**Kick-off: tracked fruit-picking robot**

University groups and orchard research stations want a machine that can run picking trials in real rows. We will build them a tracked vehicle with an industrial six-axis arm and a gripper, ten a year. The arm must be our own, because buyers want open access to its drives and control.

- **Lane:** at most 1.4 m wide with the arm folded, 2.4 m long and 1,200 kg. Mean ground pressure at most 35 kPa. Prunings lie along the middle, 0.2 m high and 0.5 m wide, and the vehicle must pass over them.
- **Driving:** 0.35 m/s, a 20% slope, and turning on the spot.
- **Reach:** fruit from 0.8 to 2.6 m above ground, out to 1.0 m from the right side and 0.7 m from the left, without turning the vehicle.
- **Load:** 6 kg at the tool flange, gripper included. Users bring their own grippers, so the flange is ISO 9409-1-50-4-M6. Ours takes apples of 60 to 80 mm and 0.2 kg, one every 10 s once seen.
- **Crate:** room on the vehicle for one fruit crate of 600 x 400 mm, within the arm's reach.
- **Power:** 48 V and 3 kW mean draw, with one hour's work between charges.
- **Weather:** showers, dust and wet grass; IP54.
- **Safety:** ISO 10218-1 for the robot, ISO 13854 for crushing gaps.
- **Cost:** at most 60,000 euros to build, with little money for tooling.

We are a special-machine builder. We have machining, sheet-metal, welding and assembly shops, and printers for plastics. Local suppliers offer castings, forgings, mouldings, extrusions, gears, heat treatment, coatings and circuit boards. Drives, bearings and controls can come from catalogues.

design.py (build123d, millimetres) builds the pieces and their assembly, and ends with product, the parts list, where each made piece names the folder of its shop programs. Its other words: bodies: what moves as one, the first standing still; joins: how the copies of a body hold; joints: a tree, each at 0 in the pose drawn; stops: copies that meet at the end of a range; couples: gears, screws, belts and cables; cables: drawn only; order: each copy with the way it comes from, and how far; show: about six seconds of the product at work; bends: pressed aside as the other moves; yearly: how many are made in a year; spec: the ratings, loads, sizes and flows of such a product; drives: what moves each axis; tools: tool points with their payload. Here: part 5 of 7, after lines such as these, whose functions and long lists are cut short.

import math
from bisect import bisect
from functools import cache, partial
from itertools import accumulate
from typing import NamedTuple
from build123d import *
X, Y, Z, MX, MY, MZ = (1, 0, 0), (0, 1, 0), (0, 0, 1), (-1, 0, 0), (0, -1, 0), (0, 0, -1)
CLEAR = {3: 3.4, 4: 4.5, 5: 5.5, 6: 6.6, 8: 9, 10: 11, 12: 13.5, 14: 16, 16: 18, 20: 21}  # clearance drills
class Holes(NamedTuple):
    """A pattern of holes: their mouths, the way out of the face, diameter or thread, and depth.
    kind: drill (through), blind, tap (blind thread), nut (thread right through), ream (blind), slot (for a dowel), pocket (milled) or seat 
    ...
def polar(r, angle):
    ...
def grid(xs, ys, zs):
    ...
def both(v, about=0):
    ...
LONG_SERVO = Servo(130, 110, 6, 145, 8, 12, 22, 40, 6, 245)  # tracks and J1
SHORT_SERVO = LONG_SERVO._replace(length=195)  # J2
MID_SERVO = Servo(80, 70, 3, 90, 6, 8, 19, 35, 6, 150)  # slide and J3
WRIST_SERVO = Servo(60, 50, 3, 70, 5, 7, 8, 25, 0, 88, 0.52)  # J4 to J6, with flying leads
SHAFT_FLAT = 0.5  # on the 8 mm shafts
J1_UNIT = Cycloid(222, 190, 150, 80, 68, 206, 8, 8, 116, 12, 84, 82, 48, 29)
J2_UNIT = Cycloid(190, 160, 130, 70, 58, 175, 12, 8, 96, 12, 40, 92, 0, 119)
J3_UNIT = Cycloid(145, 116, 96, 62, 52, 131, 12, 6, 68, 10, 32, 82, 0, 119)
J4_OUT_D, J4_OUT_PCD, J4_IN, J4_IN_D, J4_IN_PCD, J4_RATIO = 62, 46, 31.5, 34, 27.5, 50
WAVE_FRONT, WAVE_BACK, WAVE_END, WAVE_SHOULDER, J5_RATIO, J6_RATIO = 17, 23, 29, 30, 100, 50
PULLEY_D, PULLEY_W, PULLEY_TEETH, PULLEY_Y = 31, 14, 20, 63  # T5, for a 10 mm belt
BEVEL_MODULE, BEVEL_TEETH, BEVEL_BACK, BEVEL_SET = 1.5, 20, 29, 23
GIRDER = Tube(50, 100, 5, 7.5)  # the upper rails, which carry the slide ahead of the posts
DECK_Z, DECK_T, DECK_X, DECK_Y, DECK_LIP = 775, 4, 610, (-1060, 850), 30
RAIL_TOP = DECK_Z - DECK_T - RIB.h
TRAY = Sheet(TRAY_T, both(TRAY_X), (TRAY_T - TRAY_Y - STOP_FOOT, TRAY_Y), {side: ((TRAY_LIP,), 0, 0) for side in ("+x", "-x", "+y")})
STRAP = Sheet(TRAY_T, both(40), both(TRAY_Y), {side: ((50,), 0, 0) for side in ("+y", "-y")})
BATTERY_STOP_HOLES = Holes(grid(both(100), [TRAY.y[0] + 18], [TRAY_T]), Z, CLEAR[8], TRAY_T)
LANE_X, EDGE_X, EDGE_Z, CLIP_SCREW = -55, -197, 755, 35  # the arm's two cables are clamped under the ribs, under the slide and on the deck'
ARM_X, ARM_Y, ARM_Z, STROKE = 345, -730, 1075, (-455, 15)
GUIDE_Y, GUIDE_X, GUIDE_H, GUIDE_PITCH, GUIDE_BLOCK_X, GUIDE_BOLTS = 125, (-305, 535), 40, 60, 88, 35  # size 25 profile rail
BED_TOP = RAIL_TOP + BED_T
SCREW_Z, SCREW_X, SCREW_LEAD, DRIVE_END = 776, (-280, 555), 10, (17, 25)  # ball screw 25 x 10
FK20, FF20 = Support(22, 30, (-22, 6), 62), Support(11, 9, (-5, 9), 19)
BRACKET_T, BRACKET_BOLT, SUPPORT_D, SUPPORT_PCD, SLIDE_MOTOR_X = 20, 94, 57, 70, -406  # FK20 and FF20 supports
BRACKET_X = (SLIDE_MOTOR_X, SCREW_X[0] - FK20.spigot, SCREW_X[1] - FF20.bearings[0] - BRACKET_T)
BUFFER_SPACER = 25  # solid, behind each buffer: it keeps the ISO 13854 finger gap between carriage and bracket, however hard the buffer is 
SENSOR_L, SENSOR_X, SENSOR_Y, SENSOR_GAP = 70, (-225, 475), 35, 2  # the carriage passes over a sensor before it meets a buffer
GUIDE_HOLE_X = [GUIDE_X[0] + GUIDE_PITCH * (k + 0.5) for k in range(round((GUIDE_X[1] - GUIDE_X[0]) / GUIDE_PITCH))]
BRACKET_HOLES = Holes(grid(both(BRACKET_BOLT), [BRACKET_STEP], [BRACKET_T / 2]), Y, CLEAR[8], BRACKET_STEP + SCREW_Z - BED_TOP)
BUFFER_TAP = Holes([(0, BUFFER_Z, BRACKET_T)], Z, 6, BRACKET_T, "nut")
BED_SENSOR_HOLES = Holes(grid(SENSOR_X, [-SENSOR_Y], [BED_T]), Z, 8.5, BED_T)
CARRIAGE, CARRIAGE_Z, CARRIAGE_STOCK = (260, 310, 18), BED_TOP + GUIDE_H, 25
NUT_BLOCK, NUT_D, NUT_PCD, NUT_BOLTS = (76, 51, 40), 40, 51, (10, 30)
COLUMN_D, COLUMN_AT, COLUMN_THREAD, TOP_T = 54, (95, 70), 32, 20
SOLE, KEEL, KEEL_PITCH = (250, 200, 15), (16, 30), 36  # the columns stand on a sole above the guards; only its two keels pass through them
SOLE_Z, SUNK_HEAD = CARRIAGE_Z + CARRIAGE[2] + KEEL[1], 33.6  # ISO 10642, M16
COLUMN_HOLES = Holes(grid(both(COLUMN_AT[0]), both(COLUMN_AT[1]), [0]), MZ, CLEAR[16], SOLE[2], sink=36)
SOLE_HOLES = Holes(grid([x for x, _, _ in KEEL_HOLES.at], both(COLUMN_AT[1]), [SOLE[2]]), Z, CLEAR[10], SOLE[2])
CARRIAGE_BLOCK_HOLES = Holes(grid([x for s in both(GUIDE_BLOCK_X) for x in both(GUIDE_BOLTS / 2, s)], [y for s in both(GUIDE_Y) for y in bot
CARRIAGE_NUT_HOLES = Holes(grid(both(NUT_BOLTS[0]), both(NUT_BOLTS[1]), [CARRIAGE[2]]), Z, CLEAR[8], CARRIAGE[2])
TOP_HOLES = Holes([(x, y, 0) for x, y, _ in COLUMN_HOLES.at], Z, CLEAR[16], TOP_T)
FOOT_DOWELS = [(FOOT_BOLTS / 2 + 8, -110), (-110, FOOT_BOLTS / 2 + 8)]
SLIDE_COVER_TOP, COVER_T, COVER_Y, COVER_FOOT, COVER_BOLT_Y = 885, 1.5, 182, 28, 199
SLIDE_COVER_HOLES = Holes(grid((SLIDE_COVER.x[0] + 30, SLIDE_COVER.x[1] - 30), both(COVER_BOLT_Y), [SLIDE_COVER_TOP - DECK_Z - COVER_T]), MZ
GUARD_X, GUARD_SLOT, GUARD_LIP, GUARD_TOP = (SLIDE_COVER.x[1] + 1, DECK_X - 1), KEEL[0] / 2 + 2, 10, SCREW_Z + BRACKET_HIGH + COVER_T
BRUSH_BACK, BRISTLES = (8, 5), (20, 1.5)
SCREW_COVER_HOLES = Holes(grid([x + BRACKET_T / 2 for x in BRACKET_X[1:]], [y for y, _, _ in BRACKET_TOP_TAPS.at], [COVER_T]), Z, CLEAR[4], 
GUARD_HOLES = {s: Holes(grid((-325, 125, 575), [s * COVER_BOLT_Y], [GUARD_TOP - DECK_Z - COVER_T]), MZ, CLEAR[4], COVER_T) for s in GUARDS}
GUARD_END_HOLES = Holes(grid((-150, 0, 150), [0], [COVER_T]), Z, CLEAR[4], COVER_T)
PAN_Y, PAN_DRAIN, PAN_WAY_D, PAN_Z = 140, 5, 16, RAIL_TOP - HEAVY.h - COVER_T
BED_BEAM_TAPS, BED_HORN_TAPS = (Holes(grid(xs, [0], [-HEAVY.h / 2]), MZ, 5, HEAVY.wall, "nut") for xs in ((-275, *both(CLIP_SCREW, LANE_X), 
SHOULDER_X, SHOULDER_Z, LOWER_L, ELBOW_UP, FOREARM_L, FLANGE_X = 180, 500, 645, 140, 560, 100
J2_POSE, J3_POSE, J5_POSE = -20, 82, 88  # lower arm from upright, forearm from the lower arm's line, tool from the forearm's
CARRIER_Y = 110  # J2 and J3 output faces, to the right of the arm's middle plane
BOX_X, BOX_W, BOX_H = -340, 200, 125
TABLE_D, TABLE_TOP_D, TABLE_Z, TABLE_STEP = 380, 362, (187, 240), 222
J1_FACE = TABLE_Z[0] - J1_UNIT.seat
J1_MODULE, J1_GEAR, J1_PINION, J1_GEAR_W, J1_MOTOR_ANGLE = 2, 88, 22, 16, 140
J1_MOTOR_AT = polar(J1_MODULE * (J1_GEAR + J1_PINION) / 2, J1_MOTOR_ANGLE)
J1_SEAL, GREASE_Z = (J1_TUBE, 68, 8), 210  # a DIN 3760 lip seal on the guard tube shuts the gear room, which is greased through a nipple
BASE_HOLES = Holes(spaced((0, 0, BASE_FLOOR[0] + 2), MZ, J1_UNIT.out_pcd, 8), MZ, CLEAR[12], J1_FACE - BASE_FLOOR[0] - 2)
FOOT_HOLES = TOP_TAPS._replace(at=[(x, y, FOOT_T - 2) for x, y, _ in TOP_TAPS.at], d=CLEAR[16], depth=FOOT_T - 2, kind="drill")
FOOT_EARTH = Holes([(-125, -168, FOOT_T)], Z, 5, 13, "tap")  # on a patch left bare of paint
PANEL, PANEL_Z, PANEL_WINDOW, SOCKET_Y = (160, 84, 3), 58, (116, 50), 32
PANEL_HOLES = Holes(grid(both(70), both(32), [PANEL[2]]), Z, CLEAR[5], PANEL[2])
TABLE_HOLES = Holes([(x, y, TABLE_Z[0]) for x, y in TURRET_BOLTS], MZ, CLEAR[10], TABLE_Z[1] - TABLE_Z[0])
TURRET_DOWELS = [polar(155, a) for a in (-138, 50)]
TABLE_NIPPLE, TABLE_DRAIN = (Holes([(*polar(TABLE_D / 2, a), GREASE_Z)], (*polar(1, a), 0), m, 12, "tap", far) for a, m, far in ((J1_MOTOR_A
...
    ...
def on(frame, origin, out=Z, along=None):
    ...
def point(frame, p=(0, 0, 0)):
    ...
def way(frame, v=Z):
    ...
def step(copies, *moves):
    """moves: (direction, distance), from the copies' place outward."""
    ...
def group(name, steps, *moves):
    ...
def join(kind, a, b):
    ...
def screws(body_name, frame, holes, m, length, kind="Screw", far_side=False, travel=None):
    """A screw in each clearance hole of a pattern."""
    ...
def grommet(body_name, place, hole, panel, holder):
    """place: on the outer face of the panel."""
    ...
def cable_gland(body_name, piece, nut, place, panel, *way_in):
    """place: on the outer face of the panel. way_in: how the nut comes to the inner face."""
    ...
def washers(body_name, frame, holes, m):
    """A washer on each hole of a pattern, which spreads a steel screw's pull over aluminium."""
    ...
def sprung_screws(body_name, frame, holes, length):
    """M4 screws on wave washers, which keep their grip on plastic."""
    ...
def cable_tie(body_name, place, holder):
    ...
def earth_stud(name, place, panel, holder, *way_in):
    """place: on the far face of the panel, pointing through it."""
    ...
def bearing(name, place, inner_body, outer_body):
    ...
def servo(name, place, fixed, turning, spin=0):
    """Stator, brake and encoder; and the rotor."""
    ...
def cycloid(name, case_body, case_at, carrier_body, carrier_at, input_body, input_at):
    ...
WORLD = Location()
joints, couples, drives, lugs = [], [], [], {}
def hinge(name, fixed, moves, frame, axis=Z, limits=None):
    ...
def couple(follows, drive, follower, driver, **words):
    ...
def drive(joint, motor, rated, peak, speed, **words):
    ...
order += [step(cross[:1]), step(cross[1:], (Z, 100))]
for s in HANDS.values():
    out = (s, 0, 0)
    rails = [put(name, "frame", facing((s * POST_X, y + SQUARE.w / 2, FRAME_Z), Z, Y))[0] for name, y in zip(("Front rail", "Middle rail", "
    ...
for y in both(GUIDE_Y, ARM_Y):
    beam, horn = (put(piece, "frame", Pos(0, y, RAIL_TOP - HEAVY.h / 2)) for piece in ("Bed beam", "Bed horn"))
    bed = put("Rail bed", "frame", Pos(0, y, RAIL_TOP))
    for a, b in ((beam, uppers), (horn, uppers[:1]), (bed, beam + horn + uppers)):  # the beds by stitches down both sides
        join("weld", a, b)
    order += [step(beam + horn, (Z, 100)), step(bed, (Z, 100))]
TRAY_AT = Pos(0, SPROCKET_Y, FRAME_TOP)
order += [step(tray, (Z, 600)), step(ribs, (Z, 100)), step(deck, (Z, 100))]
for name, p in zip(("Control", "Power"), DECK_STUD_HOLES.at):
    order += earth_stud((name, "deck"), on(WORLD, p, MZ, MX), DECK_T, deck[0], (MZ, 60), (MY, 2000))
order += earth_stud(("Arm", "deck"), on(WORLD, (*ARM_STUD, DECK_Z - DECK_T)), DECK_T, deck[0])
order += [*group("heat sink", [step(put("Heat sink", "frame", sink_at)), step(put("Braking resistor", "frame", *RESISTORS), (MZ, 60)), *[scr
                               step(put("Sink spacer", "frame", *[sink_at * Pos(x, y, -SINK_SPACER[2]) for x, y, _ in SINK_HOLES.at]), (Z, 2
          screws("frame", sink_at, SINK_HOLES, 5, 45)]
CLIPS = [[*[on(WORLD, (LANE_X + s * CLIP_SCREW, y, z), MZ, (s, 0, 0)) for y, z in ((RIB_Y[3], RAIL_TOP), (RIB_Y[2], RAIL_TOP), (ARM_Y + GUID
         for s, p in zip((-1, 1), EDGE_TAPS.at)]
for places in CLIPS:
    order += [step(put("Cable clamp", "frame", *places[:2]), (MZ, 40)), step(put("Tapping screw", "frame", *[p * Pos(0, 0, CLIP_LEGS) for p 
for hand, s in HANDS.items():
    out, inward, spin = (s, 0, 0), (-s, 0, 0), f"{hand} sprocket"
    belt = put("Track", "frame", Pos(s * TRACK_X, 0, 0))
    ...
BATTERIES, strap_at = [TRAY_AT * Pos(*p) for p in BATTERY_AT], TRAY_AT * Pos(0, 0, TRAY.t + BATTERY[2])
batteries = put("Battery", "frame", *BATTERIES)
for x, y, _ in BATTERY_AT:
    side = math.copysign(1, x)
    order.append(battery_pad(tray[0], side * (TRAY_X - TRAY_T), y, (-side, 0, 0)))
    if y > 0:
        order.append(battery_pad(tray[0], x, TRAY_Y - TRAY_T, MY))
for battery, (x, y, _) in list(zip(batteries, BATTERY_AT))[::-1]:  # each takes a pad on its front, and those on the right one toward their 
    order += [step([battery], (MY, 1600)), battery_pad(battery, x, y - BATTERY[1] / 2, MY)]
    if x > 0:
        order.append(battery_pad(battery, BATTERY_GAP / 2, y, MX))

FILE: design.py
order += [step(put("Battery strap", "frame", strap_at * Pos(0, 0, STRAP.t) * Rot(0, 180, 0)), (Z, 60), (MY, 1600)), step(put("Battery rod", "frame", strap_at * Pos(0, 0, 18)), (MZ, 280)),
          step(put("Lock nut M8", "frame", on(TRAY_AT, (0, 0, 0), MZ)), (MZ, 30)), step(put("Lock nut M8", "frame", strap_at * Pos(0, 0, STRAP.t)), (Z, 30), (MY, 1600)),
          step(put("Battery stop", "frame", TRAY_AT * Pos(0, 0, TRAY.t)), (MY, 1600)), screws("frame", TRAY_AT * Pos(0, 0, TRAY.t), BATTERY_STOP_HOLES, 8, 16),
          step(put("Lock nut M8", "frame", *[on(TRAY_AT, (x, y, 0), MZ) for x, y, _ in BATTERY_STOP_HOLES.at]), (MZ, 30))]

POSTS = [[place * Pos(*p) for p in BATTERY_POSTS.at] for place in BATTERIES]
FUSE_AT = POSTS[2][0]  # on the plus pole; the cables' lugs under the terminal screws are not drawn
SHORT_LINKS, LONG_LINK = [((0, 1), (1, 0)), ((3, 0), (2, 1))], ((1, 1), (3, 1))  # battery and pole at both ends


def toward_post(a, b):
    here, there = (POSTS[i][k].position for i, k in (a, b))
    return on(WORLD, here, Z, tuple(there - here))


BOOTS = {(0, 0): POSTS[0][0], **{a: toward_post(a, b) for a, b in (LONG_LINK, LONG_LINK[::-1])}}
links_at = [toward_post(*link) for link in SHORT_LINKS]
links = put("Battery link", "frame", *links_at)
order += [step(put("Terminal fuse", "frame", FUSE_AT) + links, (Z, 30), (MY, 1600)),
          step(put("Screw M8x12", "frame", FUSE_AT * Pos(0, 0, FUSE_BAR), *BOOTS.values(), *[place * Pos(x, 0, BRAID[2]) for place in links_at for x in (0, BRAID[0])]), (Z, 60), (MY, 1600))]
boots = put("Terminal boot", "frame", *BOOTS.values()) + put("Link boot", "frame", *links_at) + put("Fuse boot", "frame", FUSE_AT)
for boot, holder in zip(boots, [*[batteries[i] for i, _ in BOOTS], *links, "Terminal fuse-1"]):
    join("press", [boot], [holder])
order += [step(boots, (Z, 50), (MY, 1600))]

# slide
BASE = Pos(ARM_X, ARM_Y, ARM_Z)
CARRIAGE_AT = Pos(ARM_X, ARM_Y, CARRIAGE_Z)
for y in both(GUIDE_Y, ARM_Y):
    place = Pos(0, y, BED_TOP)
    rail, caps = put("Guide rail", "frame", place), put("Rail cap", "frame", *[place * Pos(x, 0, RAIL_H - RAIL_CAP[1]) for x in GUIDE_HOLE_X])
    join("press", rail, caps)
    order += [step(rail, (Z, 100)), screws("frame", place, GUIDE_HOLES, 6, 25), step(caps, (Z, 20)),
              *[step(put("Guide block", "carriage", place * Pos(x, 0, 0)), (MX, x - GUIDE_X[0] + 45), (Z, 100)) for x in both(GUIDE_BLOCK_X, ARM_X)[::-1]]]
SENSORS = [Pos(x, ARM_Y + GUIDE_Y + y, CARRIAGE_Z - SENSOR_GAP) for x, y, _ in BED_SENSOR_HOLES.at]
for place in SENSORS:  # the two nuts set the gap
    nuts = [put("Sensor nut", "frame", on(WORLD, (*point(place)[:2], z), out)) for z, out in ((BED_TOP, Z), (RAIL_TOP, MZ))]
    order += [*group(nuts[0][0], [step(put("Limit sensor", "frame", place)), step(nuts[0], (Z, 50))], (Z, 60)), step(nuts[1], (MZ, 30))]
SCREW = on(WORLD, (0, ARM_Y, SCREW_Z), X)


def leftward(x):
    return on(WORLD, (x, ARM_Y, SCREW_Z), MX, MY)


bracket_at_screw = [leftward(BRACKET_X[1] + BRACKET_T), SCREW * Pos(0, 0, BRACKET_X[2])]
slide_motor_at, nut_at = on(WORLD, (SLIDE_MOTOR_X, ARM_Y, SCREW_Z), X, MZ), SCREW * Pos(0, 0, ARM_X - NUT_BLOCK[2] / 2)
ball_screw, ball_nut = put("Ball screw", "ball screw", SCREW * Pos(0, 0, SCREW_X[0])), put("Ball nut", "carriage", nut_at)
slide_motor, coupling = servo("Mid servo", slide_motor_at, "frame", "ball screw"), put("Coupling", "ball screw", slide_motor_at * Pos(0, 0, 12))
unit = [step(ball_screw + ball_nut), step(put("Nut housing", "carriage", leftward(ARM_X + NUT_BLOCK[2] / 2)), (X, 260)), screws("carriage", nut_at, BALL_NUT_HOLES, 6, 25)]
buffers = []
for place, end, u, length in zip(bracket_at_screw, ("Fixed", "Floating"), (FK20, FF20), (35, 25)):
    seat = place * Pos(0, 0, BRACKET_T)
    ring = put(f"{end} support ring", "ball screw", seat)
    buffer_at = on(place, (*BUFFER_TAP.at[0][:2], 0), MZ)
    buffer_spacer = put("Buffer spacer", "frame", buffer_at)
    buffers += put("Buffer", "frame", buffer_at * Pos(0, 0, BUFFER_SPACER))
    unit += [step(put("Screw bracket", "frame", place), (way(place), 120)), step(put(f"{end} support", "frame", seat) + ring, (way(place), 100)), screws("frame", seat, support_holes(u.flange), 6, length),
             step(buffer_spacer, (way(place, MZ), 50)), step(buffers[-1:], (way(place, MZ), 50))]
join("clamp", coupling, ball_screw + slide_motor[1])
motor_bracket_at = leftward(SLIDE_MOTOR_X + BRACKET_T)
unit += [step(coupling, (MX, 60)), step(put("Motor bracket", "frame", motor_bracket_at), (MX, 60)), step(slide_motor[0] + slide_motor[1], (MX, 60)), screws("frame", slide_motor_at, servo_holes(MID_SERVO), 6, 20)]
order += [*group("ball screw", unit, (Z, 150)), *[screws("frame", place, BRACKET_HOLES, 8, 30) for place in (*bracket_at_screw, motor_bracket_at)]]
keels = put("Keel", "carriage", *[CARRIAGE_AT * Pos(0, y, CARRIAGE[2]) for y in both(COLUMN_AT[1])])
order += [step(put("Carriage", "carriage", CARRIAGE_AT), (Z, 100)), screws("carriage", CARRIAGE_AT, CARRIAGE_BLOCK_HOLES, 6, 25), screws("carriage", CARRIAGE_AT, CARRIAGE_NUT_HOLES, 8, 30), step(keels, (Z, 50))]
slot_of = {}
for piece, z, turn, holes, length, edges in (("Screw cover", GUARD_TOP - COVER_T, 0, SCREW_COVER_HOLES, 10, [(0, 0), (1, 180)]), ("Front guard", GUARD_TOP, 180, GUARD_HOLES[1], 6, [(0, 180)]),
                                             ("Rear guard", GUARD_TOP, 180, GUARD_HOLES[-1], 6, [(1, 0)])):
    cover_at = Pos(0, ARM_Y, z) * Rot(turn, 0, 0)
    roof = put(piece, "frame", cover_at)
    brushes = put("Slot brush", "frame", *[Pos(0, both(COLUMN_AT[1], ARM_Y)[slot], GUARD_TOP - COVER_T - BRUSH_BACK[1] / 2) * Rot(angle, 0, 0) for slot, angle in edges])
    slot_of.update(zip(brushes, [slot for slot, _ in edges]))
    join("glue", brushes, roof)
    order += [*group(piece, [step(roof), step(brushes, (MZ, 80))], (Z, 260)), screws("frame", cover_at, holes, 4, length, "Button screw")]
for piece, place, holes, out in (("Slide cover", Pos(0, ARM_Y, SLIDE_COVER_TOP) * Rot(180, 0, 0), SLIDE_COVER_HOLES, Z), ("Guard end", on(WORLD, (DECK_X, ARM_Y, EDGE_Z), X), GUARD_END_HOLES, X)):
    order += [step(put(piece, "frame", place), (out, 150)), screws("frame", place, holes, 4, 6, "Button screw")]
sole_at = Pos(ARM_X, ARM_Y, SOLE_Z)
keel_screws = screws("carriage", sole_at, SOLE_HOLES, 10, 60, travel=260)
order += [*group("pedestal", [step(put("Sole plate", "carriage", sole_at)), step(put("Column", "carriage", *[sole_at * Pos(x, y, SOLE[2]) for x, y, _ in COLUMN_HOLES.at]), (Z, 50)),
                              screws("carriage", sole_at * Pos(0, 0, (COLUMN_HOLES.sink - SUNK_HEAD) / 2), COLUMN_HOLES, 16, 40, "Countersunk screw")], (Z, 100)),
          keel_screws]
bends = [[brush, copy] for brush, slot in slot_of.items() for copy in (keels[slot], *keel_screws["put"][slot::2])]  # each keel, with the screws in it
pan_at = Pos(0, ARM_Y, PAN_Z)
for piece, taps, x in zip(("Slide pan", "End pan"), (BED_BEAM_TAPS, BED_HORN_TAPS), SENSOR_X):
    holes = pan_holes(taps)
    order += [step(put(piece, "frame", pan_at), (MZ, 60)), screws("frame", pan_at, holes._replace(at=[p for p in holes.at if p[0] not in both(CLIP_SCREW, LANE_X)]), 5, 12),
              grommet("frame", on(pan_at, (x, GUIDE_Y - SENSOR_Y, 0), MZ), PAN_WAY_D, COVER_T, f"{piece}-1")]
for place in [p for places in CLIPS for p in places[2:]]:
    order += [step(put("Cable clamp", "frame", place), (way(place), 40)), step(put("Screw M5x12", "frame", place * Pos(0, 0, CLIP_LEGS)), (way(place), 30))]
order += [step(put("Top plate", "carriage", BASE), (Z, 100)), screws("carriage", BASE, TOP_HOLES, 16, 45)]
dowels = put("Dowel 8x20", "carriage", *[BASE * Pos(x, y, -10) for x, y in FOOT_DOWELS])
join("press", dowels, ["Top plate-1"])
order += [step(dowels, (Z, 30))]
joints.append({"name": "slide", "type": "slide", "on": "frame", "moves": "carriage", "at": point(CARRIAGE_AT), "axis": list(X), "range": list(STROKE)})
hinge("ball screw", "frame", "ball screw", SCREW)
couple("ball screw", "slide", ball_screw, ball_nut, ratio=-360 / SCREW_LEAD, unit=True)
drive("slide", slide_motor, 1300, 3800, 200)

# J1: the reducer's carrier stands in the base, its case turns with the turntable
j1_at, gear_at = BASE * Pos(0, 0, J1_FACE), BASE * Pos(0, 0, J1_FACE + J1_UNIT.top) * Rot(0, 0, J1_MOTOR_ANGLE)
case_at = j1_at * Rot(0, 0, J1_MOTOR_ANGLE + 180 / J1_UNIT.n)
j1 = cycloid("J1", "turret", case_at, "carriage", j1_at, "J1 gear", j1_at * Rot(0, 0, J1_MOTOR_ANGLE))
centre_gear = put("Centre gear", "J1 gear", gear_at)
J1_MOTOR = BASE * Pos(*J1_MOTOR_AT, TABLE_Z[1]) * Rot(0, 0, J1_MOTOR_ANGLE + 90) * Rot(180, 0, 0)
j1_spin = 90 + 180 / J1_PINION
j1_motor = servo("Long servo", J1_MOTOR, "turret", "J1 rotor", j1_spin)
pinion_at = on(J1_MOTOR * Rot(0, 0, j1_spin), (0, 0, LONG_SERVO.reach), MZ)
j1_pinion = put("J1 pinion", "J1 rotor", pinion_at)
panel_at = on(BASE, (BOX_X, 0, PANEL_Z), MX)
socket_at = [panel_at * Pos(y, 0, PANEL[2]) for y in both(SOCKET_Y)]
sockets, plugs, nuts = ([put(f"{kind} {piece}", "carriage", place * Pos(0, 0, z))[0] for kind, place in zip(kinds, socket_at)]
                        for kinds, piece, z in ((("Arm", "Power"), "socket", 0), (("Arm", "Power"), "plug", 0), (("Socket", "Power socket"), "nut", -PANEL[2] - 5)))
seal = put("J1 seal", "turret", BASE * Pos(0, 0, TABLE_Z[1] - J1_SEAL[2]))
dowels = put("Dowel 8x20", "turret", *[BASE * Pos(x, y, TABLE_Z[1] - 10) for x, y in TURRET_DOWELS])
join("press", dowels + seal, ["Turntable-1"])
for a, b in zip(sockets, plugs):
    join("press", [a], [b])
REEL = BASE * Rot(0, 0, REEL_ANGLE)
reel, dish = put("Harness reel", "turret", REEL), put("Harness dish", "carriage", BASE)
order += group("arm foot", [
    step([c for part in j1 for c in part]), step(centre_gear, (Z, 60)), screws("J1 gear", gear_at, J1_GEAR_HOLES, 5, 25),
    step(put("Turntable", "turret", BASE), (Z, 80)), screws("turret", case_at, case_holes(J1_UNIT), 8, 35), step(dowels + seal, (Z, 30)),
    *[step(put(piece, "turret", on(BASE, h.at[0], h.out)), (way(BASE, h.out), 30)) for piece, h in (("Grease nipple", TABLE_NIPPLE), ("Drain plug", TABLE_DRAIN))],
    step(put("Harness stem", "turret", REEL), (Z, 200)), *sprung_screws("turret", REEL, STEM_HOLES, 16),
    step(put("Turret", "turret", BASE), (Z, 100)), screws("turret", BASE, TABLE_HOLES, 10, 70),
    step(put("Arm base", "carriage", BASE), (MZ, 100)), screws("carriage", BASE, BASE_HOLES, 12, 35),
    *group("connector panel", [step(put("Connector panel", "carriage", panel_at)), step(sockets, (MX, 40)), step(nuts, (X, 40))], (MX, 60)),
    screws("carriage", panel_at, PANEL_HOLES, 5, 12, "Button screw"),
    step(reel, (MZ, 90)), step(put("Reel screw", "turret", *[on(REEL, p, MZ) for p in REEL_HOLES.at]), (MZ, 90)), cable_tie("turret", REEL * Pos(REEL_BEND, 0, DISH_FLOOR), reel),
    step(dish, (MZ, 90)), *sprung_screws("carriage", BASE, DISH_HOLES, 12), cable_tie("carriage", BASE * Pos(DISH_TAIL[0] - TIE[0], 0, DISH_FLOOR - SHELL), dish)], (Z, 100))
foot_lug = on(BASE, FOOT_EARTH.at[0], Z, MY)
order += [screws("carriage", BASE, FOOT_HOLES, 16, 40), step(plugs, (MX, 40)), step(put("Earth lug", "carriage", foot_lug), (Z, 20)), step(put("Screw M5x12", "carriage", foot_lug * Pos(0, 0, LUG_T)), (Z, 30)),
          *group("J1 motor", [step(j1_motor[0] + j1_motor[1]), step(j1_pinion, (MZ, 50)), step(put("Set screw M5x6", "J1 rotor", on(pinion_at, (-LONG_SERVO.shaft / 2 - 6, 0, PINION_TAP.at[0][2]), MX)), (way(pinion_at, MX), 30))], (Z, 400)),
          screws("turret", J1_MOTOR, servo_holes(LONG_SERVO), 8, 25)]
hinge("J1", "carriage", "turret", BASE, Z, both(170))
hinge("J1 gear", "turret", "J1 gear", gear_at)
hinge("J1 rotor", "turret", "J1 rotor", pinion_at)
couple("J1 gear", "J1", j1[3], j1[1], ratio=J1_UNIT.ratio, unit=True)
couple("J1 rotor", "J1 gear", j1_pinion, centre_gear, ratio=-J1_GEAR / J1_PINION)
drive("J1", j1_motor, 440, 1200, 150)

# J2 and J3: motor and reducer on the axis, the lower arm on both carriers
SHOULDER = BASE * Pos(SHOULDER_X, 0, SHOULDER_Z)
LOWER_LINK = SHOULDER * Rot(0, J2_POSE - 90, 0)
LOWER_AT = on(LOWER_LINK, (0, 0, 0), MY)
ELBOW = LOWER_LINK * Pos(LOWER_L, 0, 0) * Rot(0, J3_POSE, 0)
J2_MOTOR, J3_MOTOR = on(SHOULDER, (0, J2_MOTOR_Y, 0), MY, MZ), on(ELBOW, (0, J3_MOTOR_Y, 0), MY)
j2_at, j3_at = on(SHOULDER, (0, -CARRIER_Y, 0), Y, MZ), on(ELBOW, (0, -CARRIER_Y, 0), Y)
j2 = cycloid("J2", "turret", j2_at, "lower arm", on(LOWER_AT, (0, 0, CARRIER_Y), MZ), "J2 rotor", j2_at)
j3 = cycloid("J3", "elbow", j3_at, "lower arm", on(LOWER_AT, (LOWER_L, 0, CARRIER_Y), MZ), "J3 rotor", j3_at)
j2_motor, j3_motor = servo("Short servo", J2_MOTOR, "turret", "J2 rotor"), servo("Mid servo", J3_MOTOR, "elbow", "J3 rotor")
clamp_at = LOWER_AT * Pos(*CLAMP_AT, LOWER_FACES[1])
plate_at = on(BASE, TURRET_WAY.at[0], MY)
order += [*group("gland plate", [step(put("Gland plate", "turret", plate_at)), *cable_gland("turret", "Hose gland", "Hose gland nut", plate_at * Pos(0, 0, HOSE_PLATE[1]), HOSE_PLATE[1])], (MY, 80)),
          screws("turret", plate_at, HOSE_PLATE_HOLES, 4, 12, "Button screw", travel=80),
          step([c for part in j2 for c in part], (MY, 100)), screws("turret", j2_at, case_holes(J2_UNIT), 8, 35),
          step(j2_motor[0] + j2_motor[1], (Y, 130)), screws("turret", J2_MOTOR, servo_holes(SHORT_SERVO), 8, 25),
          step(put("Lower arm", "lower arm", LOWER_AT), (MY, 100)), washers("lower arm", LOWER_AT, LOWER_HOLES[0], 12), screws("lower arm", LOWER_AT * Pos(0, 0, WASHERS[12][2]), LOWER_HOLES[0], 12, 40),
          *group("elbow", [step(put("Elbow", "elbow", ELBOW)), step([c for part in j3 for c in part], (MY, 100)), screws("elbow", j3_at, case_holes(J3_UNIT), 6, 30),
                           step(j3_motor[0] + j3_motor[1], (Y, 130)), screws("elbow", J3_MOTOR, servo_holes(MID_SERVO), 6, 20)], (Y, 100)),
          washers("lower arm", LOWER_AT, LOWER_HOLES[1], 10), screws("lower arm", LOWER_AT * Pos(0, 0, WASHERS[10][2]), LOWER_HOLES[1], 10, 35),
          step(put("Arm cover", "lower arm", LOWER_AT), (MY, 40)), screws("lower arm", LOWER_AT, ARM_COVER_HOLES, 4, 10, "Button screw"),
          step(put("Harness clamp", "lower arm", clamp_at), (MY, 40)), screws("lower arm", clamp_at, CLAMP_HOLES, 5, 20, travel=70)]
for piece, holes in zip(("Shoulder cap", "Elbow cap"), LOWER_CAP_TAPS):
    place = LOWER_AT * Pos(*holes.at[0])
    order += [step(put(piece, "lower arm", place), (MY, 90)), step(put("Screw M5x12", "lower arm", place * Pos(0, 0, CAP_GRIP)), (MY, 90))]
hinge("J2", "turret", "lower arm", SHOULDER, Y, (-95 - J2_POSE, 155 - J2_POSE))
hinge("J3", "lower arm", "elbow", ELBOW, Y, (-90 - J3_POSE, 160 - J3_POSE))
for name, fixed, frame, parts, u, sense in (("J2", "turret", SHOULDER, j2, J2_UNIT, -1), ("J3", "elbow", ELBOW, j3, J3_UNIT, 1)):
    hinge(f"{name} rotor", fixed, f"{name} rotor", frame, Y)
    couple(f"{name} rotor", name, parts[3], parts[1], ratio=sense * u.ratio, unit=True)
drive("J2", j2_motor, 600, 1500, 140)
drive("J3", j3_motor, 225, 610, 150)

# J4: a spur pair turns the hollow strain wave unit, so that the wrist's leads can pass through it
FORE = ELBOW * Pos(0, 0, ELBOW_UP)
ahead, behind, above = way(FORE, X), way(FORE, MX), way(FORE, Z)
j4_at, gear_at, cover_at = on(FORE, (HEAD_X[1], 0, 0), X), on(FORE, (HEAD_X[1] - J4_IN + 2, 0, 0), MX), on(FORE, (HEAD_X[0], 0, 0), MX)
j4 = put("J4 reducer housing", "elbow", j4_at), put("J4 reducer output", "forearm", j4_at), put("J4 reducer input", "J4 gear", j4_at)
J4_MOTOR = on(FORE, (HEAD_X[0] - GEAR_COVER_T, J4_MOTOR_Y, 0), X, Y)
j4_motor = servo("Wrist servo", J4_MOTOR, "elbow", "J4 rotor", 180 / J4_PINION)
pinion_at = on(J4_MOTOR * Rot(0, 0, 180 / J4_PINION), (0, 0, WRIST_SERVO.reach + J4_PINION_LIP[1]), MZ)
j4_gear, j4_pinion = put("J4 gear", "J4 gear", gear_at), put("J4 pinion", "J4 rotor", pinion_at)
neck_at, liner = on(FORE, (NECK_X[0], 0, 0), X), put("Liner", "elbow", cover_at * Pos(0, 0, GEAR_COVER_T))
dowels, LEAD_CLIP = put("Dowel 4x12", "elbow", *[on(ELBOW, p, MX) * Pos(0, 0, -HEAD_DOWELS.depth) for p in HEAD_DOWELS.at]), on(ELBOW, LEAD_CLIP_TAP.at[0], X, MY)
plugs = put("Hole plug", "elbow", *[on(ELBOW, p, MY) for p in ELBOW_FIXTURE[0].at])
join("snap", liner, ["Gear cover-1"])
join("press", dowels + plugs, ["Elbow-1"])


def grub(body_name, frame, z, length, flat=SHAFT_FLAT):
    """A set screw that bears on an 8 mm shaft."""
    return step(put(f"Set screw M4x{length}", body_name, on(frame, (4 - flat + length, 0, z), X)), (way(frame, X), 25))

order += [step([c for part in j4 for c in part], (ahead, 60)), screws("elbow", j4_at, J4_HOLES, 3, 16), step(j4_gear, (behind, 40)), screws("J4 gear", gear_at, J4_GEAR_HOLES, 3, 20),
          step(dowels, (behind, 30)), step(plugs, (Y, 30)),
          *group("J4 motor", [step(j4_motor[0] + j4_motor[1]), step(put("Gear cover", "elbow", cover_at), (ahead, 50)), screws("elbow", J4_MOTOR, servo_holes(WRIST_SERVO), 5, 12),
                              step(j4_pinion, (ahead, 40)), grub("J4 rotor", pinion_at, J4_PINION_TAPS[0].at[0][2], 6), grub("J4 rotor", pinion_at * Rot(0, 0, 90), J4_PINION_TAPS[1].at[0][2], 6, flat=0)], (behind, 60)),
          screws("elbow", cover_at, GEAR_COVER_HOLES, 4, 12), step(liner, (behind, 100)),
          *group("elbow hood", [step(put("Elbow hood", "elbow", ELBOW)), *cable_gland("elbow", "Hose gland", "Hose gland nut", on(FORE, (HOOD[0][0], 0, 0), MX), HOOD_BACK, (ahead, 110))], (behind, 120)),
          screws("elbow", cover_at * Pos(0, 0, HOOD_LUG), HOOD_HOLES, 4, 20, travel=130),
          step(put("Lead clamp", "elbow", LEAD_CLIP), (ahead, 30)), step(put("Screw M5x12", "elbow", LEAD_CLIP * Pos(0, 0, CLIP_LEGS)), (ahead, 30)),
          step(put("Grease nipple", "elbow", on(ELBOW, HEAD_NIPPLE.at[0], Y)), (Y, 30)),
          step(put("Neck", "forearm", neck_at), (ahead, 40)), screws("forearm", neck_at, NECK_HOLES, 4, 16, travel=160),
          step(put("Lead bush", "forearm", neck_at * Pos(0, 0, NECK_END - LEAD_BUSH[1])), (ahead, 30))]
join("press", ["Lead bush-1"], ["Neck-1"])
forearm, plug = put("Forearm", "forearm", FORE), put("Fork plug", "forearm", on(FORE, (FORK_X + 2, 0, 0), X))
join("press", plug, forearm)
unit = [step(forearm), step(plug, (ahead, 170))]  # forearm and wrist are built and run on the bench, then bolted to the neck from outside
hinge("J4", "elbow", "forearm", FORE, X, both(200))
hinge("J4 gear", "elbow", "J4 gear", FORE, X)
hinge("J4 rotor", "elbow", "J4 rotor", J4_MOTOR)
couple("J4 gear", "J4", j4[2], j4[1], ratio=-J4_RATIO, unit=True)
couple("J4 rotor", "J4 gear", j4_pinion, j4_gear, ratio=-J4_GEAR / J4_PINION)
drive("J4", j4_motor, 22, 56, 340)

# J5 and J6: both motors lie across the forearm, with a belt under each cover; J6 turns the corner by a mitre pair
WRIST = FORE * Pos(FOREARM_L, 0, 0) * Rot(0, J5_POSE, 0)
forward = way(WRIST, X)
j5_at, j6_at, trunnion_at = on(FORE, (FOREARM_L, -J5_FACE, 0), Y), on(WRIST, (J6_FACE, 0, 0), X), on(WRIST, (0, WRIST_HALF, 0), Y)
cross_at = on(WRIST, (0, 0, 0), Y) * Rot(0, 0, 180 / BEVEL_TEETH)
j5 = put("J5 reducer housing", "forearm", j5_at), put("J5 reducer output", "wrist", on(WRIST, (0, -J5_FACE, 0), Y)), put("J5 reducer input", "J5 input", j5_at)
j6 = put("J6 reducer housing", "wrist", j6_at), put("J6 reducer output", "tool", j6_at), put("J6 reducer input", "J6 input", j6_at)
bevels = put("Mitre gear", "J6 input", on(WRIST, (0, 0, 0), X)), put("Mitre gear", "cross shaft", cross_at)
trunnion, cross_shaft = put("Trunnion", "wrist", trunnion_at), put("Cross shaft", "cross shaft", cross_at)
big = bearing("6811", on(FORE, (FOREARM_L, FOREARM_SIDE - TRUNNION_BEARING[2], 0), Y), "wrist", "forearm")
small = [bearing("608", trunnion_at * Pos(0, 0, z), "cross shaft", "wrist") for z in (-TRUNNION_SPIGOT, TRUNNION_L - CROSS_BEARING[2])]
join("press", big[1], ["Forearm-1"])
join("glue", big[0], trunnion)  # retaining compound, which sets after the ring has found its place free of load
join("press", trunnion, small[0][1] + small[1][1])
unit += [step(put("Wrist", "wrist", WRIST), (ahead, 120)), step([c for part in j5 for c in part], (MY, 60)), screws("forearm", j5_at, WAVE_HOLES, 3, 16, far_side=True),
          screws("wrist", WRIST, WRIST_J5_HOLES, 4, 12, far_side=True, travel=110), step(big[0] + big[1], (Y, 30)),
          *group("trunnion", [step(trunnion), step(small[0][0] + small[0][1], (MY, 20)), step(small[1][0] + small[1][1], (Y, 20)), step(cross_shaft, (Y, 60)), step(bevels[1], (MY, 30)), grub("cross shaft", cross_at, BEVEL_SET, 6)], (Y, 60)),
          screws("wrist", trunnion_at, TRUNNION_HOLES, 3, 25),
          *group("J6 reducer", [step([c for part in j6 for c in part]), step(put("Mitre spacer", "J6 input", on(WRIST, (BEVEL_BACK, 0, 0), X)), (way(WRIST, MX), 50)),
                                step(bevels[0], (way(WRIST, MX), 30)), grub("J6 input", on(WRIST, (0, 0, 0), X), BEVEL_SET, 6)], (forward, 70)),
          screws("wrist", j6_at, WAVE_HOLES, 3, 12)]
wrist_motors, pulleys = {}, {}
for name, s, x, driven, driven_at in (("J5", -1, J5_MOTOR_X, "J5 input", on(FORE, (FOREARM_L, 0, 0), MY)), ("J6", 1, J6_MOTOR_X, "cross shaft", cross_at)):
    out, rotor = (0, s, 0), f"{name} rotor"
    motor_at, plate_at = on(FORE, (x, s * FOREARM_SIDE, 0), out), on(FORE, (x, s * (FOREARM_SIDE + MOTOR_PLATE[3]), 0), (0, -s, 0))
    pulley_at, cover_at = (motor_at * Pos(0, 0, PULLEY_Y - FOREARM_SIDE), driven_at * Pos(0, 0, PULLEY_Y)), on(FORE, (0, s * FOREARM_SIDE, 0), out)
    motor = servo("Wrist servo", motor_at, "forearm", rotor)
    pair = put("Pulley", rotor, pulley_at[0]), put("Pulley", driven, pulley_at[1])
    belt = put(f"{name} belt", "forearm", pulley_at[0] * Pos(0, 0, PULLEY_W / 2 - 5))
    # the motor's flying leads are plugged to the harness outside the window, and go in ahead of it
    unit += [*group(f"{name} motor", [step(motor[0] + motor[1]), step(put("Motor plate", "forearm", plate_at), (out, 40)), screws("forearm", motor_at, servo_holes(WRIST_SERVO), 5, 12)], (out, 110)),
              screws("forearm", plate_at, PLATE_SLOTS, 4, 16, far_side=True), step(pair[0] + pair[1], (out, 30)), grub(rotor, pulley_at[0], PULLEY_W / 2, 10), grub(driven, pulley_at[1], PULLEY_W / 2, 10),
              {"put": belt, "in_place": "wound"},
              step(put("Side cover", "forearm", cover_at), (out, 50)), screws("forearm", cover_at, SIDE_COVER_HOLES, 4, 16, travel=50)]
    hinge(rotor, "forearm", rotor, motor_at, (0, 0, s))
    wrist_motors[name], pulleys[name] = (motor, motor_at), (pair, belt[0])
order += group("forearm", unit, (ahead, 80))
for x, y, z in NECK_FLANGE_HOLES.at:  # J4 turns each to the top, where a ball-ended driver reaches it over the elbow
    order.append(step(put("Screw M5x20", "forearm", on(neck_at, (x, y, z), MZ)), (behind, 25), (way(neck_at, (x / NECK_PCD, y / NECK_PCD, 0)), 400)))
hinge("J5", "forearm", "wrist", WRIST, Y, both(140, -J5_POSE))
hinge("J6", "wrist", "tool", WRIST, X, both(450))
hinge("J5 input", "forearm", "J5 input", WRIST, Y)
hinge("J6 input", "wrist", "J6 input", WRIST, X)
hinge("cross shaft", "wrist", "cross shaft", WRIST, Y)
couple("J5 input", "J5", j5[2], j5[1], ratio=-J5_RATIO, unit=True)
couple("J5 rotor", "J5 input", *pulleys["J5"][0], belt=pulleys["J5"][1])
couple("J6 input", "J6", j6[2], j6[1], ratio=-J6_RATIO, unit=True)
couple("cross shaft", "J6 input", bevels[1], bevels[0], ratio=-1)
couple("J6 rotor", "cross shaft", *pulleys["J6"][0], belt=pulleys["J6"][1])
drive("J5", wrist_motors["J5"][0], 23, 54, 340)
drive("J6", wrist_motors["J6"][0], 11, 33, 520, **{"with": "J5"})

# gripper: a servo turns one finger, a gear pair the other
up, down = way(WRIST, Z), way(WRIST, MZ)
flange_at, adapter_at, board_at = j6_at, on(WRIST, (FLANGE_X, 0, 0), X), on(WRIST, (HAND_X[1] - PLUG_L - SPACER_L, 0, 0), MX)
bracket_at, camera_at = WRIST * Pos(0, 0, HAND.h / 2), WRIST * Pos(CAMERA_BRACKET.x[0] + CAMERA_BRACKET.t, 0, CAMERA_Z)
dowel = put("Dowel 6x12", "tool", adapter_at * Pos(FLANGE_PCD / 2, 0, -6))
join("press", dowel, ["Tool flange-1"])
ring_at, stay_at, cap_at = (on(WRIST, (x, 0, 0), X) for x in (RING_X, RING_X - STAY_T, HAND_CAP_X))
STAY_CLIP = on(stay_at, STAY_TAP.at[0], Z, Y)
spindle_dowel = put("Dowel 4x12", "tool", adapter_at * Pos(*SPINDLE_DOWEL.at[0]) * Pos(0, 0, -SPINDLE_DOWEL.depth))
join("press", spindle_dowel, ["Adapter-1"])
board_holes = Holes(grid(both(HAND_BOARD_BOLTS), both(HAND_BOARD_BOLTS), [PCB_T]), Z, 3.2, PCB_T)
hand_servo = put("Hand servo", "tool", WRIST), put("Hand servo horn", "first finger", WRIST * Pos(FINGER_X, -FINGER_Y, LUG_Z[0] - 0.2))
palm = [step(put("Palm", "tool", WRIST)), step(hand_servo[0] + hand_servo[1], (down, 30)), screws("tool", WRIST, PALM_SERVO_HOLES, 3, 14),
        step(put("Finger hub", "second finger", WRIST * Pos(FINGER_X, FINGER_Y, LUG_Z[0] - 0.2)), (down, 30))]
finger_gears = []
pad_way = (Vector(FINGER[3]) - Vector(FINGER[2])).normalized()
for name, s in (("first finger", -1), ("second finger", 1)):
    finger_at = on(WRIST, (FINGER_X, s * FINGER_Y, -s * FINGER_T / 2), (0, 0, s))
    finger_gears.append(put("Finger gear", name, WRIST * Pos(FINGER_X, s * FINGER_Y, -FINGER_T / 2 - FINGER_GEAR_W) * Rot(0, 0, 90 / FINGER_TEETH)))
    finger = put("Finger", name, finger_at)
    pad = put("Finger pad", name, on(finger_at, (Vector(FINGER[2]) + Vector(FINGER[3])) / 2 + Vector(0, 0, FINGER_T / 2), (pad_way.Y, -pad_way.X, 0), tuple(pad_way)))
    join("glue", pad, finger)
    palm += [step(finger_gears[-1], (up, 30)), *group(name, [step(finger), step(pad, (way(finger_at, (pad_way.Y, -pad_way.X, 0)), 20))], (up, 30)), screws(name, finger_at, FINGER_HOLES, 3, 30, far_side=s < 0)]
    hinge(name, "tool", name, WRIST * Pos(FINGER_X, s * FINGER_Y, 0), (0, 0, s), (0, 35) if s < 0 else None)
palm += [step(put("Spacer", "tool", *[board_at * Pos(x, y, -SPACER_L) for x, y, _ in board_holes.at]), (way(board_at), 20)), step(put("Hand board", "tool", board_at), (way(board_at), 20)), screws("tool", board_at, board_holes, 3, 16)]
hand_tube = [step(put("Hand tube", "tool", WRIST))]
for h, piece, nut in zip(HAND_WAYS, ("Hand gland", "Camera gland"), ("Hand gland nut", "Gland nut")):
    hand_tube += cable_gland("tool", piece, nut, on(WRIST, h.at[0], h.out), HAND.wall, (forward, 80))
order += [step(put("Tool flange", "tool", flange_at), (forward, 30)), screws("tool", flange_at, FLANGE_HOLES, 4, 12, travel=40), step(dowel, (forward, 20)),
          step(put("Adapter", "tool", adapter_at), (forward, 30)), screws("tool", adapter_at, ADAPTER_HOLES, 6, 16, travel=80), step(spindle_dowel, (forward, 20)),
          step(put("Standoff", "wrist", *[on(WRIST, p, X) for p in WRIST_STAY_TAPS.at]), (forward, 80)), step(put("Lead stay", "wrist", stay_at), (forward, 60)), screws("wrist", stay_at, STAY_HOLES, 4, 12),
          step(put("Slip ring housing", "wrist", ring_at) + put("Slip ring rotor", "tool", ring_at), (forward, 60)),
          *[step(put("Set screw M4x6", "tool", on(ring_at, h.at[0], h.out) * Pos(0, 0, SPINDLE_R + 6 - RING_COLLAR[0] / 2)), (way(ring_at, h.out), 30)) for h in RING_TAPS],
          step(put("Lead clamp", "wrist", STAY_CLIP), (forward, 30)), step(put("Screw M5x12", "wrist", STAY_CLIP * Pos(0, 0, CLIP_LEGS)), (forward, 30)),
          step(put("Hand cap", "tool", cap_at), (forward, 30)), screws("tool", cap_at, HAND_CAP_HOLES, 5, 20), *group("hand tube", hand_tube, (forward, 30)),
          screws("tool", WRIST, HAND_HOLES[1]._replace(at=HAND_HOLES[1].at[:2]), 4, 10, "Button screw"),
          *group("palm", palm, (forward, 60)), step(put("Camera bracket", "tool", bracket_at), (up, 30)),
          screws("tool", bracket_at, Holes([(x, y, CAMERA_BRACKET.t) for x, y in HAND_BOLTS[2:]], Z, CLEAR[4], CAMERA_BRACKET.t), 4, 12, "Button screw"),
          screws("tool", WRIST, HAND_HOLES[-1], 4, 10, "Button screw"),
          step(put("Stereo camera", "tool", camera_at), (up, 50)), screws("tool", bracket_at, CAMERA_HOLES, 4, 8)]
couple("second finger", "first finger", finger_gears[1], finger_gears[0], ratio=1)
drives.append({"joint": "first finger", "by": [hand_servo[0][0], hand_servo[1][0]], "rated": 0.8, "peak": 2.5, "speed": 200})

# cabinets, on rubber mounts
FLOORS, LIDS, GEAR_AT, FANS, FITTINGS = {}, {}, {}, {}, {}


def fitting(name, piece, place, nut, high):
    """A button or gland, held in the wall by its nut."""
    FITTINGS[name] = place
    return [step(put(piece, "frame", place), (way(place), 70)), step(put(nut, "frame", place * Pos(0, 0, -SKIN - high)), (way(place, MZ), 60))]

for name, cab, gear in (("Power", POWER, POWER_GEAR), ("Control", CONTROL, CONTROL_GEAR)):
    floor_at = FLOORS[name] = Pos(cab.x, cab.y, FLOOR_Z)
    lid_at, LIDS[name] = floor_at * Pos(0, 0, cab.h) * Rot(0, 180, 0), floor_at * Pos(0, 0, cab.h)
    front_at, back_at = on(floor_at, (0, -cab.d / 2, 0), Y, MX), on(floor_at, (0, cab.d / 2, 0), MY)
    left_at, right_at = (place * short_wall(cab).location for place in (front_at, back_at))
    floor, seal = put(f"{name} floor", "frame", floor_at), put(f"{name} cable seal", "frame", floor_at * Pos(*cab.way, FLOOR_T))
    join("snap", seal, floor)
    steps = [step(floor), step(seal, (Z, 20)), *earth_stud((name, "floor"), on(floor_at, (*floor_stud(cab), 0), Z, MX), FLOOR_T, floor[0])]
    order.append(grommet("frame", floor_at * Pos(*cab.way, -MOUNT_H), CABLE_WAY, DECK_T, "Deck-1"))
    for piece, (size, places) in gear.items():
        GEAR_AT[name, piece] = [floor_at * Pos(x, y, FLOOR_T) for x, y in places]
        steps.append(step(put(piece, "frame", *GEAR_AT[name, piece]), (Z, 50)))
        steps.append(screws("frame", floor_at, ears(size)._replace(at=[(x, y + v, FLOOR_T + z) for x, y in places for _, v, z in ears(size).at]), 4, 6))
    front, back = put(f"{name} front", "frame", front_at), put(f"{name} back", "frame", back_at)
    walls = [step(front), step(back, (Z, cab.h + 20)), *earth_stud((name, "wall"), on(back_at, (*WALL_STUD, 0), Z, MX), SKIN, back[0])]
    join("weld", front, back)  # spot welds down both laps
    for wall, place in ((front, front_at), (back, back_at)):
        nuts = put("Clinch nut", "frame", *[place * Pos(x, y, SKIN) for x, y in clinch_places(cab)])
        join("press", nuts, wall)
        walls.append(step(nuts, (way(place), 20)))
    FANS[name] = [on(left_at, (*p, SKIN)) for p in INLETS[cab]]
    for place in FANS[name]:
        walls += [step(put("Fan", "frame", place), (X, 60)), screws("frame", place * Pos(0, 0, -SKIN), FAN_TAPS, 4, 12, "Button screw")]
    for place in [on(wall, (*p, 0), MZ, MX) for wall, places in ((left_at, INLETS[cab]), (back_at, OUTLETS[cab])) for p in places]:
        walls += [step(put("Filter vent", "frame", place), (way(place), 40)), screws("frame", place * Pos(0, 0, -SKIN), VENT_TAPS, 4, 8, travel=50)]
    if cab is CONTROL:
        STOP_BOARD_PLACE = floor_at * Pos(*STOP_BOARD_AT, FLOOR_T + SPACER_L)
        board_holes = Holes(grid(both(STOP_BOARD_BOLTS[0]), both(STOP_BOARD_BOLTS[1]), [PCB_T]), Z, 3.2, PCB_T)
        steps += [step(put("Spacer", "frame", *[STOP_BOARD_PLACE * Pos(x, y, -SPACER_L) for x, y, _ in board_holes.at]), (Z, 30)), step(put("Stop board", "frame", STOP_BOARD_PLACE), (Z, 30)), screws("frame", STOP_BOARD_PLACE, board_holes, 3, 16)]
        for key, piece, wall, p in (("rear stop", "Stop button", back_at, STOP_AT), ("reset", "Reset button", back_at, RESET_AT), ("isolator", "Isolator", right_at, ISOLATOR_AT),
                                    ("release", "Release button", back_at, RELEASE_AT), ("selector", "Release selector", back_at, SELECTOR_AT)):
            walls += fitting(key, piece, on(wall, (*p, 0), MZ), "Button nut", 6)
        walls += fitting("pendant", "Pendant gland", on(back_at, (*PENDANT_GLAND, 0), MZ), "Gland nut", 5)
    else:
        MASTER_PLACE, CHARGE_PLACE, BREAKER_PLACE = (on(back_at, (*p, 0), MZ) for p in (MASTER_AT, CHARGE_AT, BREAKER_AT))
        for piece, place, taps in (("Battery switch", MASTER_PLACE, MASTER_TAPS), ("Charging socket", CHARGE_PLACE, CHARGE_TAPS), ("Breaker", BREAKER_PLACE, BREAKER_TAPS)):
            walls += [step(put(piece, "frame", place), (Y, 70)), screws("frame", place * Pos(0, 0, -SKIN), taps, 4, 8)]
        cap = put("Socket cap", "frame", CHARGE_PLACE * Pos(0, 0, CHARGE_PROUD))
        join("press", cap, ["Charging socket-1"])
        walls += [step(cap, (Y, 30))] + fitting("front stop", "Stop button", on(right_at, (*FRONT_STOP_AT, 0), MZ), "Button nut", 6) + fitting("leads", "Lead gland", on(back_at, (*LEAD_GLAND, 0), MZ), "Lead gland nut", 5)
    lid, gasket = put(f"{name} lid", "frame", lid_at), put(f"{name} gasket", "frame", LIDS[name] * Pos(0, 0, -SKIN))
    studs = put("Stud M4x10", "frame", *[LIDS[name] * Pos(x, y, -SKIN) for x, y in UNIT_STUDS if cab is POWER])
    join("glue", gasket, lid)
    join("press", studs, lid)
    order += [step(put("Rubber mount", "frame", *[floor_at * Pos(x, y, -MOUNT_H) for x, y, _ in mounts(cab)]), (Z, 30)),
              *[step(put("Lock nut M8", "frame", on(floor_at, (x, y, -MOUNT_H - DECK_T), MZ)), (MZ, 18), ((-math.copysign(1, x), 0, 0), 80)) for x, y, _ in mounts(cab)],
              *group(f"{name} floor", steps, (Z, 50)), step(put("Lock nut M8", "frame", *[floor_at * Pos(x, y, FLOOR_T) for x, y, _ in mounts(cab)]), (Z, 30)), *group(f"{name} walls", walls, (Z, 260)),
              *[screws("frame", place, wall_holes(cab), 4, 8, "Button screw") for place in (front_at, back_at)],
              *group(f"{name} lid", [step(lid), *[step(studs, (MZ, 20))] * bool(studs), *earth_stud((name, "lid"), on(LIDS[name], (*lid_stud(cab), 0), MZ, MX), SKIN, lid[0]), step(gasket, (MZ, 40))], (Z, 50)),
              *[screws("frame", lid_at, lid_holes(cab, s), 4, 8, "Button screw") for s in (-1, 1)]]
PC_PLACE, RADIO_PLACE, PENDANT_PLACE = LIDS["Power"] * Pos(*PC_AT), LIDS["Power"] * Pos(*RADIO_AT), LIDS["Control"] * Pos(*PENDANT_AT)
pendant = put("Pendant", "frame", PENDANT_PLACE) + put("Pendant boot", "frame", PENDANT_PLACE)
join("rests", pendant[:1], ["Control lid-1"])
order += [step(put("Computer", "frame", PC_PLACE) + put("Attitude unit", "frame", RADIO_PLACE), (Z, 50)), step(put("Nut M4", "frame", *[LIDS["Power"] * Pos(x, y, EAR_T) for x, y in UNIT_STUDS]), (Z, 30)),
          step(put("Navigation camera", "frame", PC_PLACE * Pos(*PC_TAP.at[0])), (Z, 30)), step(pendant, (Z, 50))]

# ---------------------------------------------------------------- cables
# 48 V, 170 A: four 12 V batteries in series, by two braided links and a cable, through the terminal fuse (200 A, on the plus pole) and the battery switch to the inverter; 50 mm2. Every pole wears a boot.
# Charging, 25 A: from the battery switch's third stud (50 mm2) through the charge fuse (32 A) to the capped socket (25 mm2). The socket is live only with the switch at charge, and the robot is then off.
# 230 V, 35 A: inverter, residual current breaker (40 A), isolator and both contactors in series to the nine servo amplifiers; three cores of 6 mm2.
#   The computer releases either the tracks or the arm. At rated torque and full speed the tracks draw 5.5 kVA and the arm 7 kVA of the 8; their peaks, 12 and 15.5 kVA, lie within the surge.
#   Downhill each track amplifier turns about 250 W into heat in its own 400 W braking resistor; 1.5 mm2.
#   The seven amplifiers of slide and arm share their DC link (2.5 mm2). J2's chopper feeds the third resistor, which takes 3.8 kW at 390 V; lowering the loaded arm returns 435 J, at 820 W at most.
# Earth: from the inverter to the deck, and from the deck to the arm's foot and to the floor, walls and lid of each cabinet, each on a stud of its own; 4 mm2.
# 24 V, 20 A: from the battery switch through the control fuse (16 A; 2.5 mm2) to the power supply, so that the controls outlive a trip of the inverter; then to the fuse block.
#   Its ways: safety relay 1 A, brakes 6 A, arm processor with pendant and amplifiers 6 A, computer with attitude unit 4 A, standby battery 1 A, and 1 A for each cabinet's fans.
# 12 V, 10 A: power supply, the fuse block's 5 A way and the arm's harness (two cores of 0.5 mm2 each way) to the hand board, which behind its 3 A fuse feeds the hand servo and makes 5 V for the stereo camera.
#   The hand servo's bus is RS-485: a shielded twisted pair with a common of its own, from an isolated port of the arm processor, terminated on the hand board.
# Each servo motor has three leads to its own amplifier: motor (1.5 mm2, 30 A peak; wrist 0.5 mm2, 3 A peak; its fourth core earths the motor and its link), brake and encoder.
#   Tracks: the two amplifiers in the power cabinet, on the computer's motion card. Slide and J1 to J6: the seven in the control cabinet, on the arm processor.
#   The motor leads of J1 to J6 go by the power plug: 18 phases and earth.
#   The signal plug uses 55 of its 66 poles: brakes 12, encoders 24 and their shields 6, the hand's supply 4, its bus with common and shield 4, Ethernet with its shield 5.
# The slide's limit sensors and the pendant go to the arm processor; the arm processor, the navigation camera and the attitude unit to the computer.
#   The stereo camera's shielded Ethernet lead, 16 m in all, passes the hand board by, runs through the slip ring and in the hand's lead, and ends at the computer.
#   The slip ring uses 11 of its 12 ways: the hand's supply 2, its bus with common and shield 4, Ethernet with its shield 5.
# Stops, category 3: both buttons, the pendant's, the radio stop and the release selector each break two channels, which the stop board puts in series for the safety relay.
#   The thermal switches of the three braking resistors lie in the first channel too, so that a chopper that fails on loses its supply.
#   The relay opens safe torque off and the brakes' 24 V at all nine amplifiers, and drops both contactors. It closes only on the reset button, which lies in series with their mirror contacts.
#   With the pendant's key at teach, it stays closed only while the enabling switch is held in the middle.
# Brake release without drive power (ISO 10218-1, 5.13), 24 V, 2 A: standby battery, release button and release selector, through a diode at each amplifier's brake terminal; 0.75 mm2.
#   The selector picks one of J1 to J6, the slide, or both tracks for towing; that brake is open only while the button is held. The arm is propped before J2 or J3 is released.
# Of the plugs, only the two at the arm's base are drawn; a lead ends in its socket, and the ties that bundle the leads are left off
cables, UNDER_DECK, UNDER_RAILS = [], RAIL_TOP - 24, RAIL_TOP - GIRDER.h - 14


def run(body_name, frame, *points):
    return [(body_name, (frame * Pos(*p)).position) for p in points]


def fixed(*points):
    return run("frame", WORLD, *points)


def cable(d, corners, finish="black rubber", bend=None):
    """Straight runs from corner to corner; each corner is rounded as far as its runs allow, up to the radius bend."""
    legs = [b - a for (_, a), (_, b) in zip(corners, corners[1:])]
    needs = [0, *[math.tan(math.radians(u.get_angle(v)) / 2) + 1e-6 for u, v in zip(legs, legs[1:])], 0]
    room = [leg.length / (p + q or 1) for leg, p, q in zip(legs, needs, needs[1:])]
    stations = [(*corners[0], legs[0])]
    for k, (body_name, p) in enumerate(corners[1:-1], 1):
        back = needs[k] * min(room[k - 1], room[k], bend or 6 * d)
        stations += [(body_name, p - legs[k - 1].normalized() * back, legs[k - 1]), (body_name, p + legs[k].normalized() * back, legs[k])]
    stations.append((*corners[-1], legs[-1]))
    kept = [s for s, after in zip(stations[1:], stations[2:]) if (after[1] - s[1]).length > 1 and (stations[0][1] - s[1]).length > 1]
    cables.append({"d": d, "finish": finish, "through": [[b, [round(c, 2) for c in p], [round(c, 4) for c in v.normalized()]] for b, p, v in (stations[0], *kept, stations[-1])]})


def spiral(rs, angles, zs):
    """The corners of a coil or arc about z, whose radius, angle and height each run from one value to another."""
    n = math.ceil(abs(angles[1] - angles[0]) / 60)
    out = 1 / math.cos(math.radians(angles[1] - angles[0]) / n / 2)
    rows = [[a + (b - a) * (k + 0.5) / n for a, b in (rs, angles, zs)] for k in range(n)]
    return [(*polar(out * r, angle), z) for r, angle, z in rows]


def port(place, size, i=0, j=0):
    """A socket on top of a housed unit."""
    return (place * Pos(0.17 * size[0] * i, (0.335 + 0.05 * j) * size[1], size[2] + 8)).position


def rise(p, z):
    return fixed(p, (p.X, p.Y, z))


def bridge(d, a, b, high=None, **words):
    z = high or max(a.Z, b.Z) + 6 * d
    cable(d, rise(a, z) + rise(b, z)[::-1], **words)


def entry(cab, name, *zs):
    """Points on a lead's way through the cabinet's seal and the deck."""
    x, y = lane(cab, name)
    return fixed(*[(cab.x + cab.way[0] + x, cab.y + cab.way[1] + y, z) for z in zs])


def descend(p, cab, name, over, under=UNDER_DECK):
    """From a socket up and over to the seal, and down through the deck."""
    return rise(p, FLOOR_Z + over) + entry(cab, name, FLOOR_Z + over, under)


def leave(stub, cab, name, under):
    """From a unit on the wall over to the seal, and down through the deck."""
    return stub + entry(cab, name, stub[-1][1].Z, under)


def drop(d, stub, p, *words):
    """From a unit on the wall over to a socket."""
    cable(d, stub + rise(p, stub[-1][1].Z)[::-1], *words)


def behind_button(name, x=0):
    return run("frame", FITTINGS[name], (x, 0, -45), (x, 0, -95))


def plug_in(body_name, frame, s, k, stub):
    """The last run into the motor, brake or encoder socket."""
    x, _, z = servo_plug(s, (0.45, 0.71, 0.9)[k])
    return run(body_name, frame, (x - stub, 0, z), (x + 2, 0, z))


amps, track_amps = GEAR_AT["Control", "Servo amplifier"], GEAR_AT["Power", "Servo amplifier"]
inverter, control_fuse, charge_fuse = (partial(port, GEAR_AT["Power", name][0], POWER_GEAR[name][0]) for name in ("Inverter", "Control fuse", "Charge fuse"))
processor, supply, relay, fuses, standby = (partial(port, GEAR_AT["Control", name][0], CONTROL_GEAR[name][0]) for name in ("Arm processor", "Power supply", "Safety relay", "Fuse block", "Standby battery"))
contactors = [partial(port, place, CONTACTOR) for place in GEAR_AT["Control", "Contactor"]]
computer, attitude = partial(port, PC_PLACE, PC), partial(port, RADIO_PLACE, RADIO)
stop = {name: (STOP_BOARD_PLACE * Pos(*p, PCB_T)).position for name, p in STOP_PLUGS.items()}

# 48 V
master = [run("frame", MASTER_PLACE, (*p, -20), (*p, -65)) for p in ((-10, 0), (10, 0), (0, 12))]  # run, battery, charge
cable(BATTERY_CABLE_D, [end for post in LONG_LINK for end in run("frame", BOOTS[post], BOOT_MOUTH)])
cable(BATTERY_CABLE_D, leave(master[1], POWER, "plus", 620) + rise((FUSE_AT * Pos(*FUSE_TOP)).position, 620)[::-1], "red rubber")
minus = run("frame", BOOTS[0, 0], BOOT_MOUTH, (80, *BOOT_MOUTH[1:]))
cable(BATTERY_CABLE_D, descend(inverter(0.6), POWER, "minus", 265, 645) + rise(minus[1][1], 645)[:0:-1] + minus[::-1])
drop(BATTERY_CABLE_D, master[0], inverter(1), "red rubber")
drop(5, master[0], control_fuse(-1), "red rubber")
bridge(5, inverter(0.6), control_fuse(0), FLOOR_Z + 235)
charge = [run("frame", CHARGE_PLACE, (s * CHARGE_BODY[0] / 4, 0, -CHARGE_BODY[2]), (s * CHARGE_BODY[0] / 4, 0, -CHARGE_BODY[2] - 40)) for s in (-1, 1)]
drop(9, charge[0], inverter(0.6))
cable(BATTERY_CABLE_D, master[2] + fixed((charge_fuse(-1).X, master[2][1][1].Y, FLOOR_Z + 170)) + rise(charge_fuse(-1), FLOOR_Z + 115)[::-1], "red rubber")
drop(9, charge[1], charge_fuse(1), "red rubber")

# 230 V
breaker, switch = [run("frame", BREAKER_PLACE, (x, 0, -20), (x, 0, -75)) for x in both(7)], [behind_button("isolator", x) for x in both(4)]
drop(MAINS_D, breaker[0], inverter(0.2))
cable(MAINS_D, leave(breaker[1], POWER, "mains", 700) + descend(switch[0][1][1], CONTROL, "mains", 360, 700)[:0:-1] + switch[0][::-1])
cable(MAINS_D, switch[1] + rise(switch[1][1][1], FLOOR_Z + 330)[1:] + rise(contactors[0](-1), FLOOR_Z + 330)[::-1])
bridge(MAINS_D, contactors[0](1), contactors[1](1))
bridge(MAINS_D, contactors[1](-1, 1), port(amps[0], AMPLIFIER, 0, 1), FLOOR_Z + 300)
cable(MAINS_D, descend(contactors[1](-1, -1), CONTROL, "drives", 180, 685) + descend(port(track_amps[0], AMPLIFIER, 0, 1), POWER, "drives", 260, 685)[::-1])
for a, b in [*zip(amps, amps[1:]), track_amps]:  # mains, bus, and torque off with the brakes' 24 V
    bridge(MAINS_D, port(a, AMPLIFIER, 0, 1), port(b, AMPLIFIER, 0, 1))
    for row in (1, 0):
        bridge(4, port(a, AMPLIFIER, 1, row), port(b, AMPLIFIER, -1, row))
for a, b in zip(amps, amps[1:]):  # the DC link that slide and arm share
    bridge(6, port(a, AMPLIFIER), port(b, AMPLIFIER))
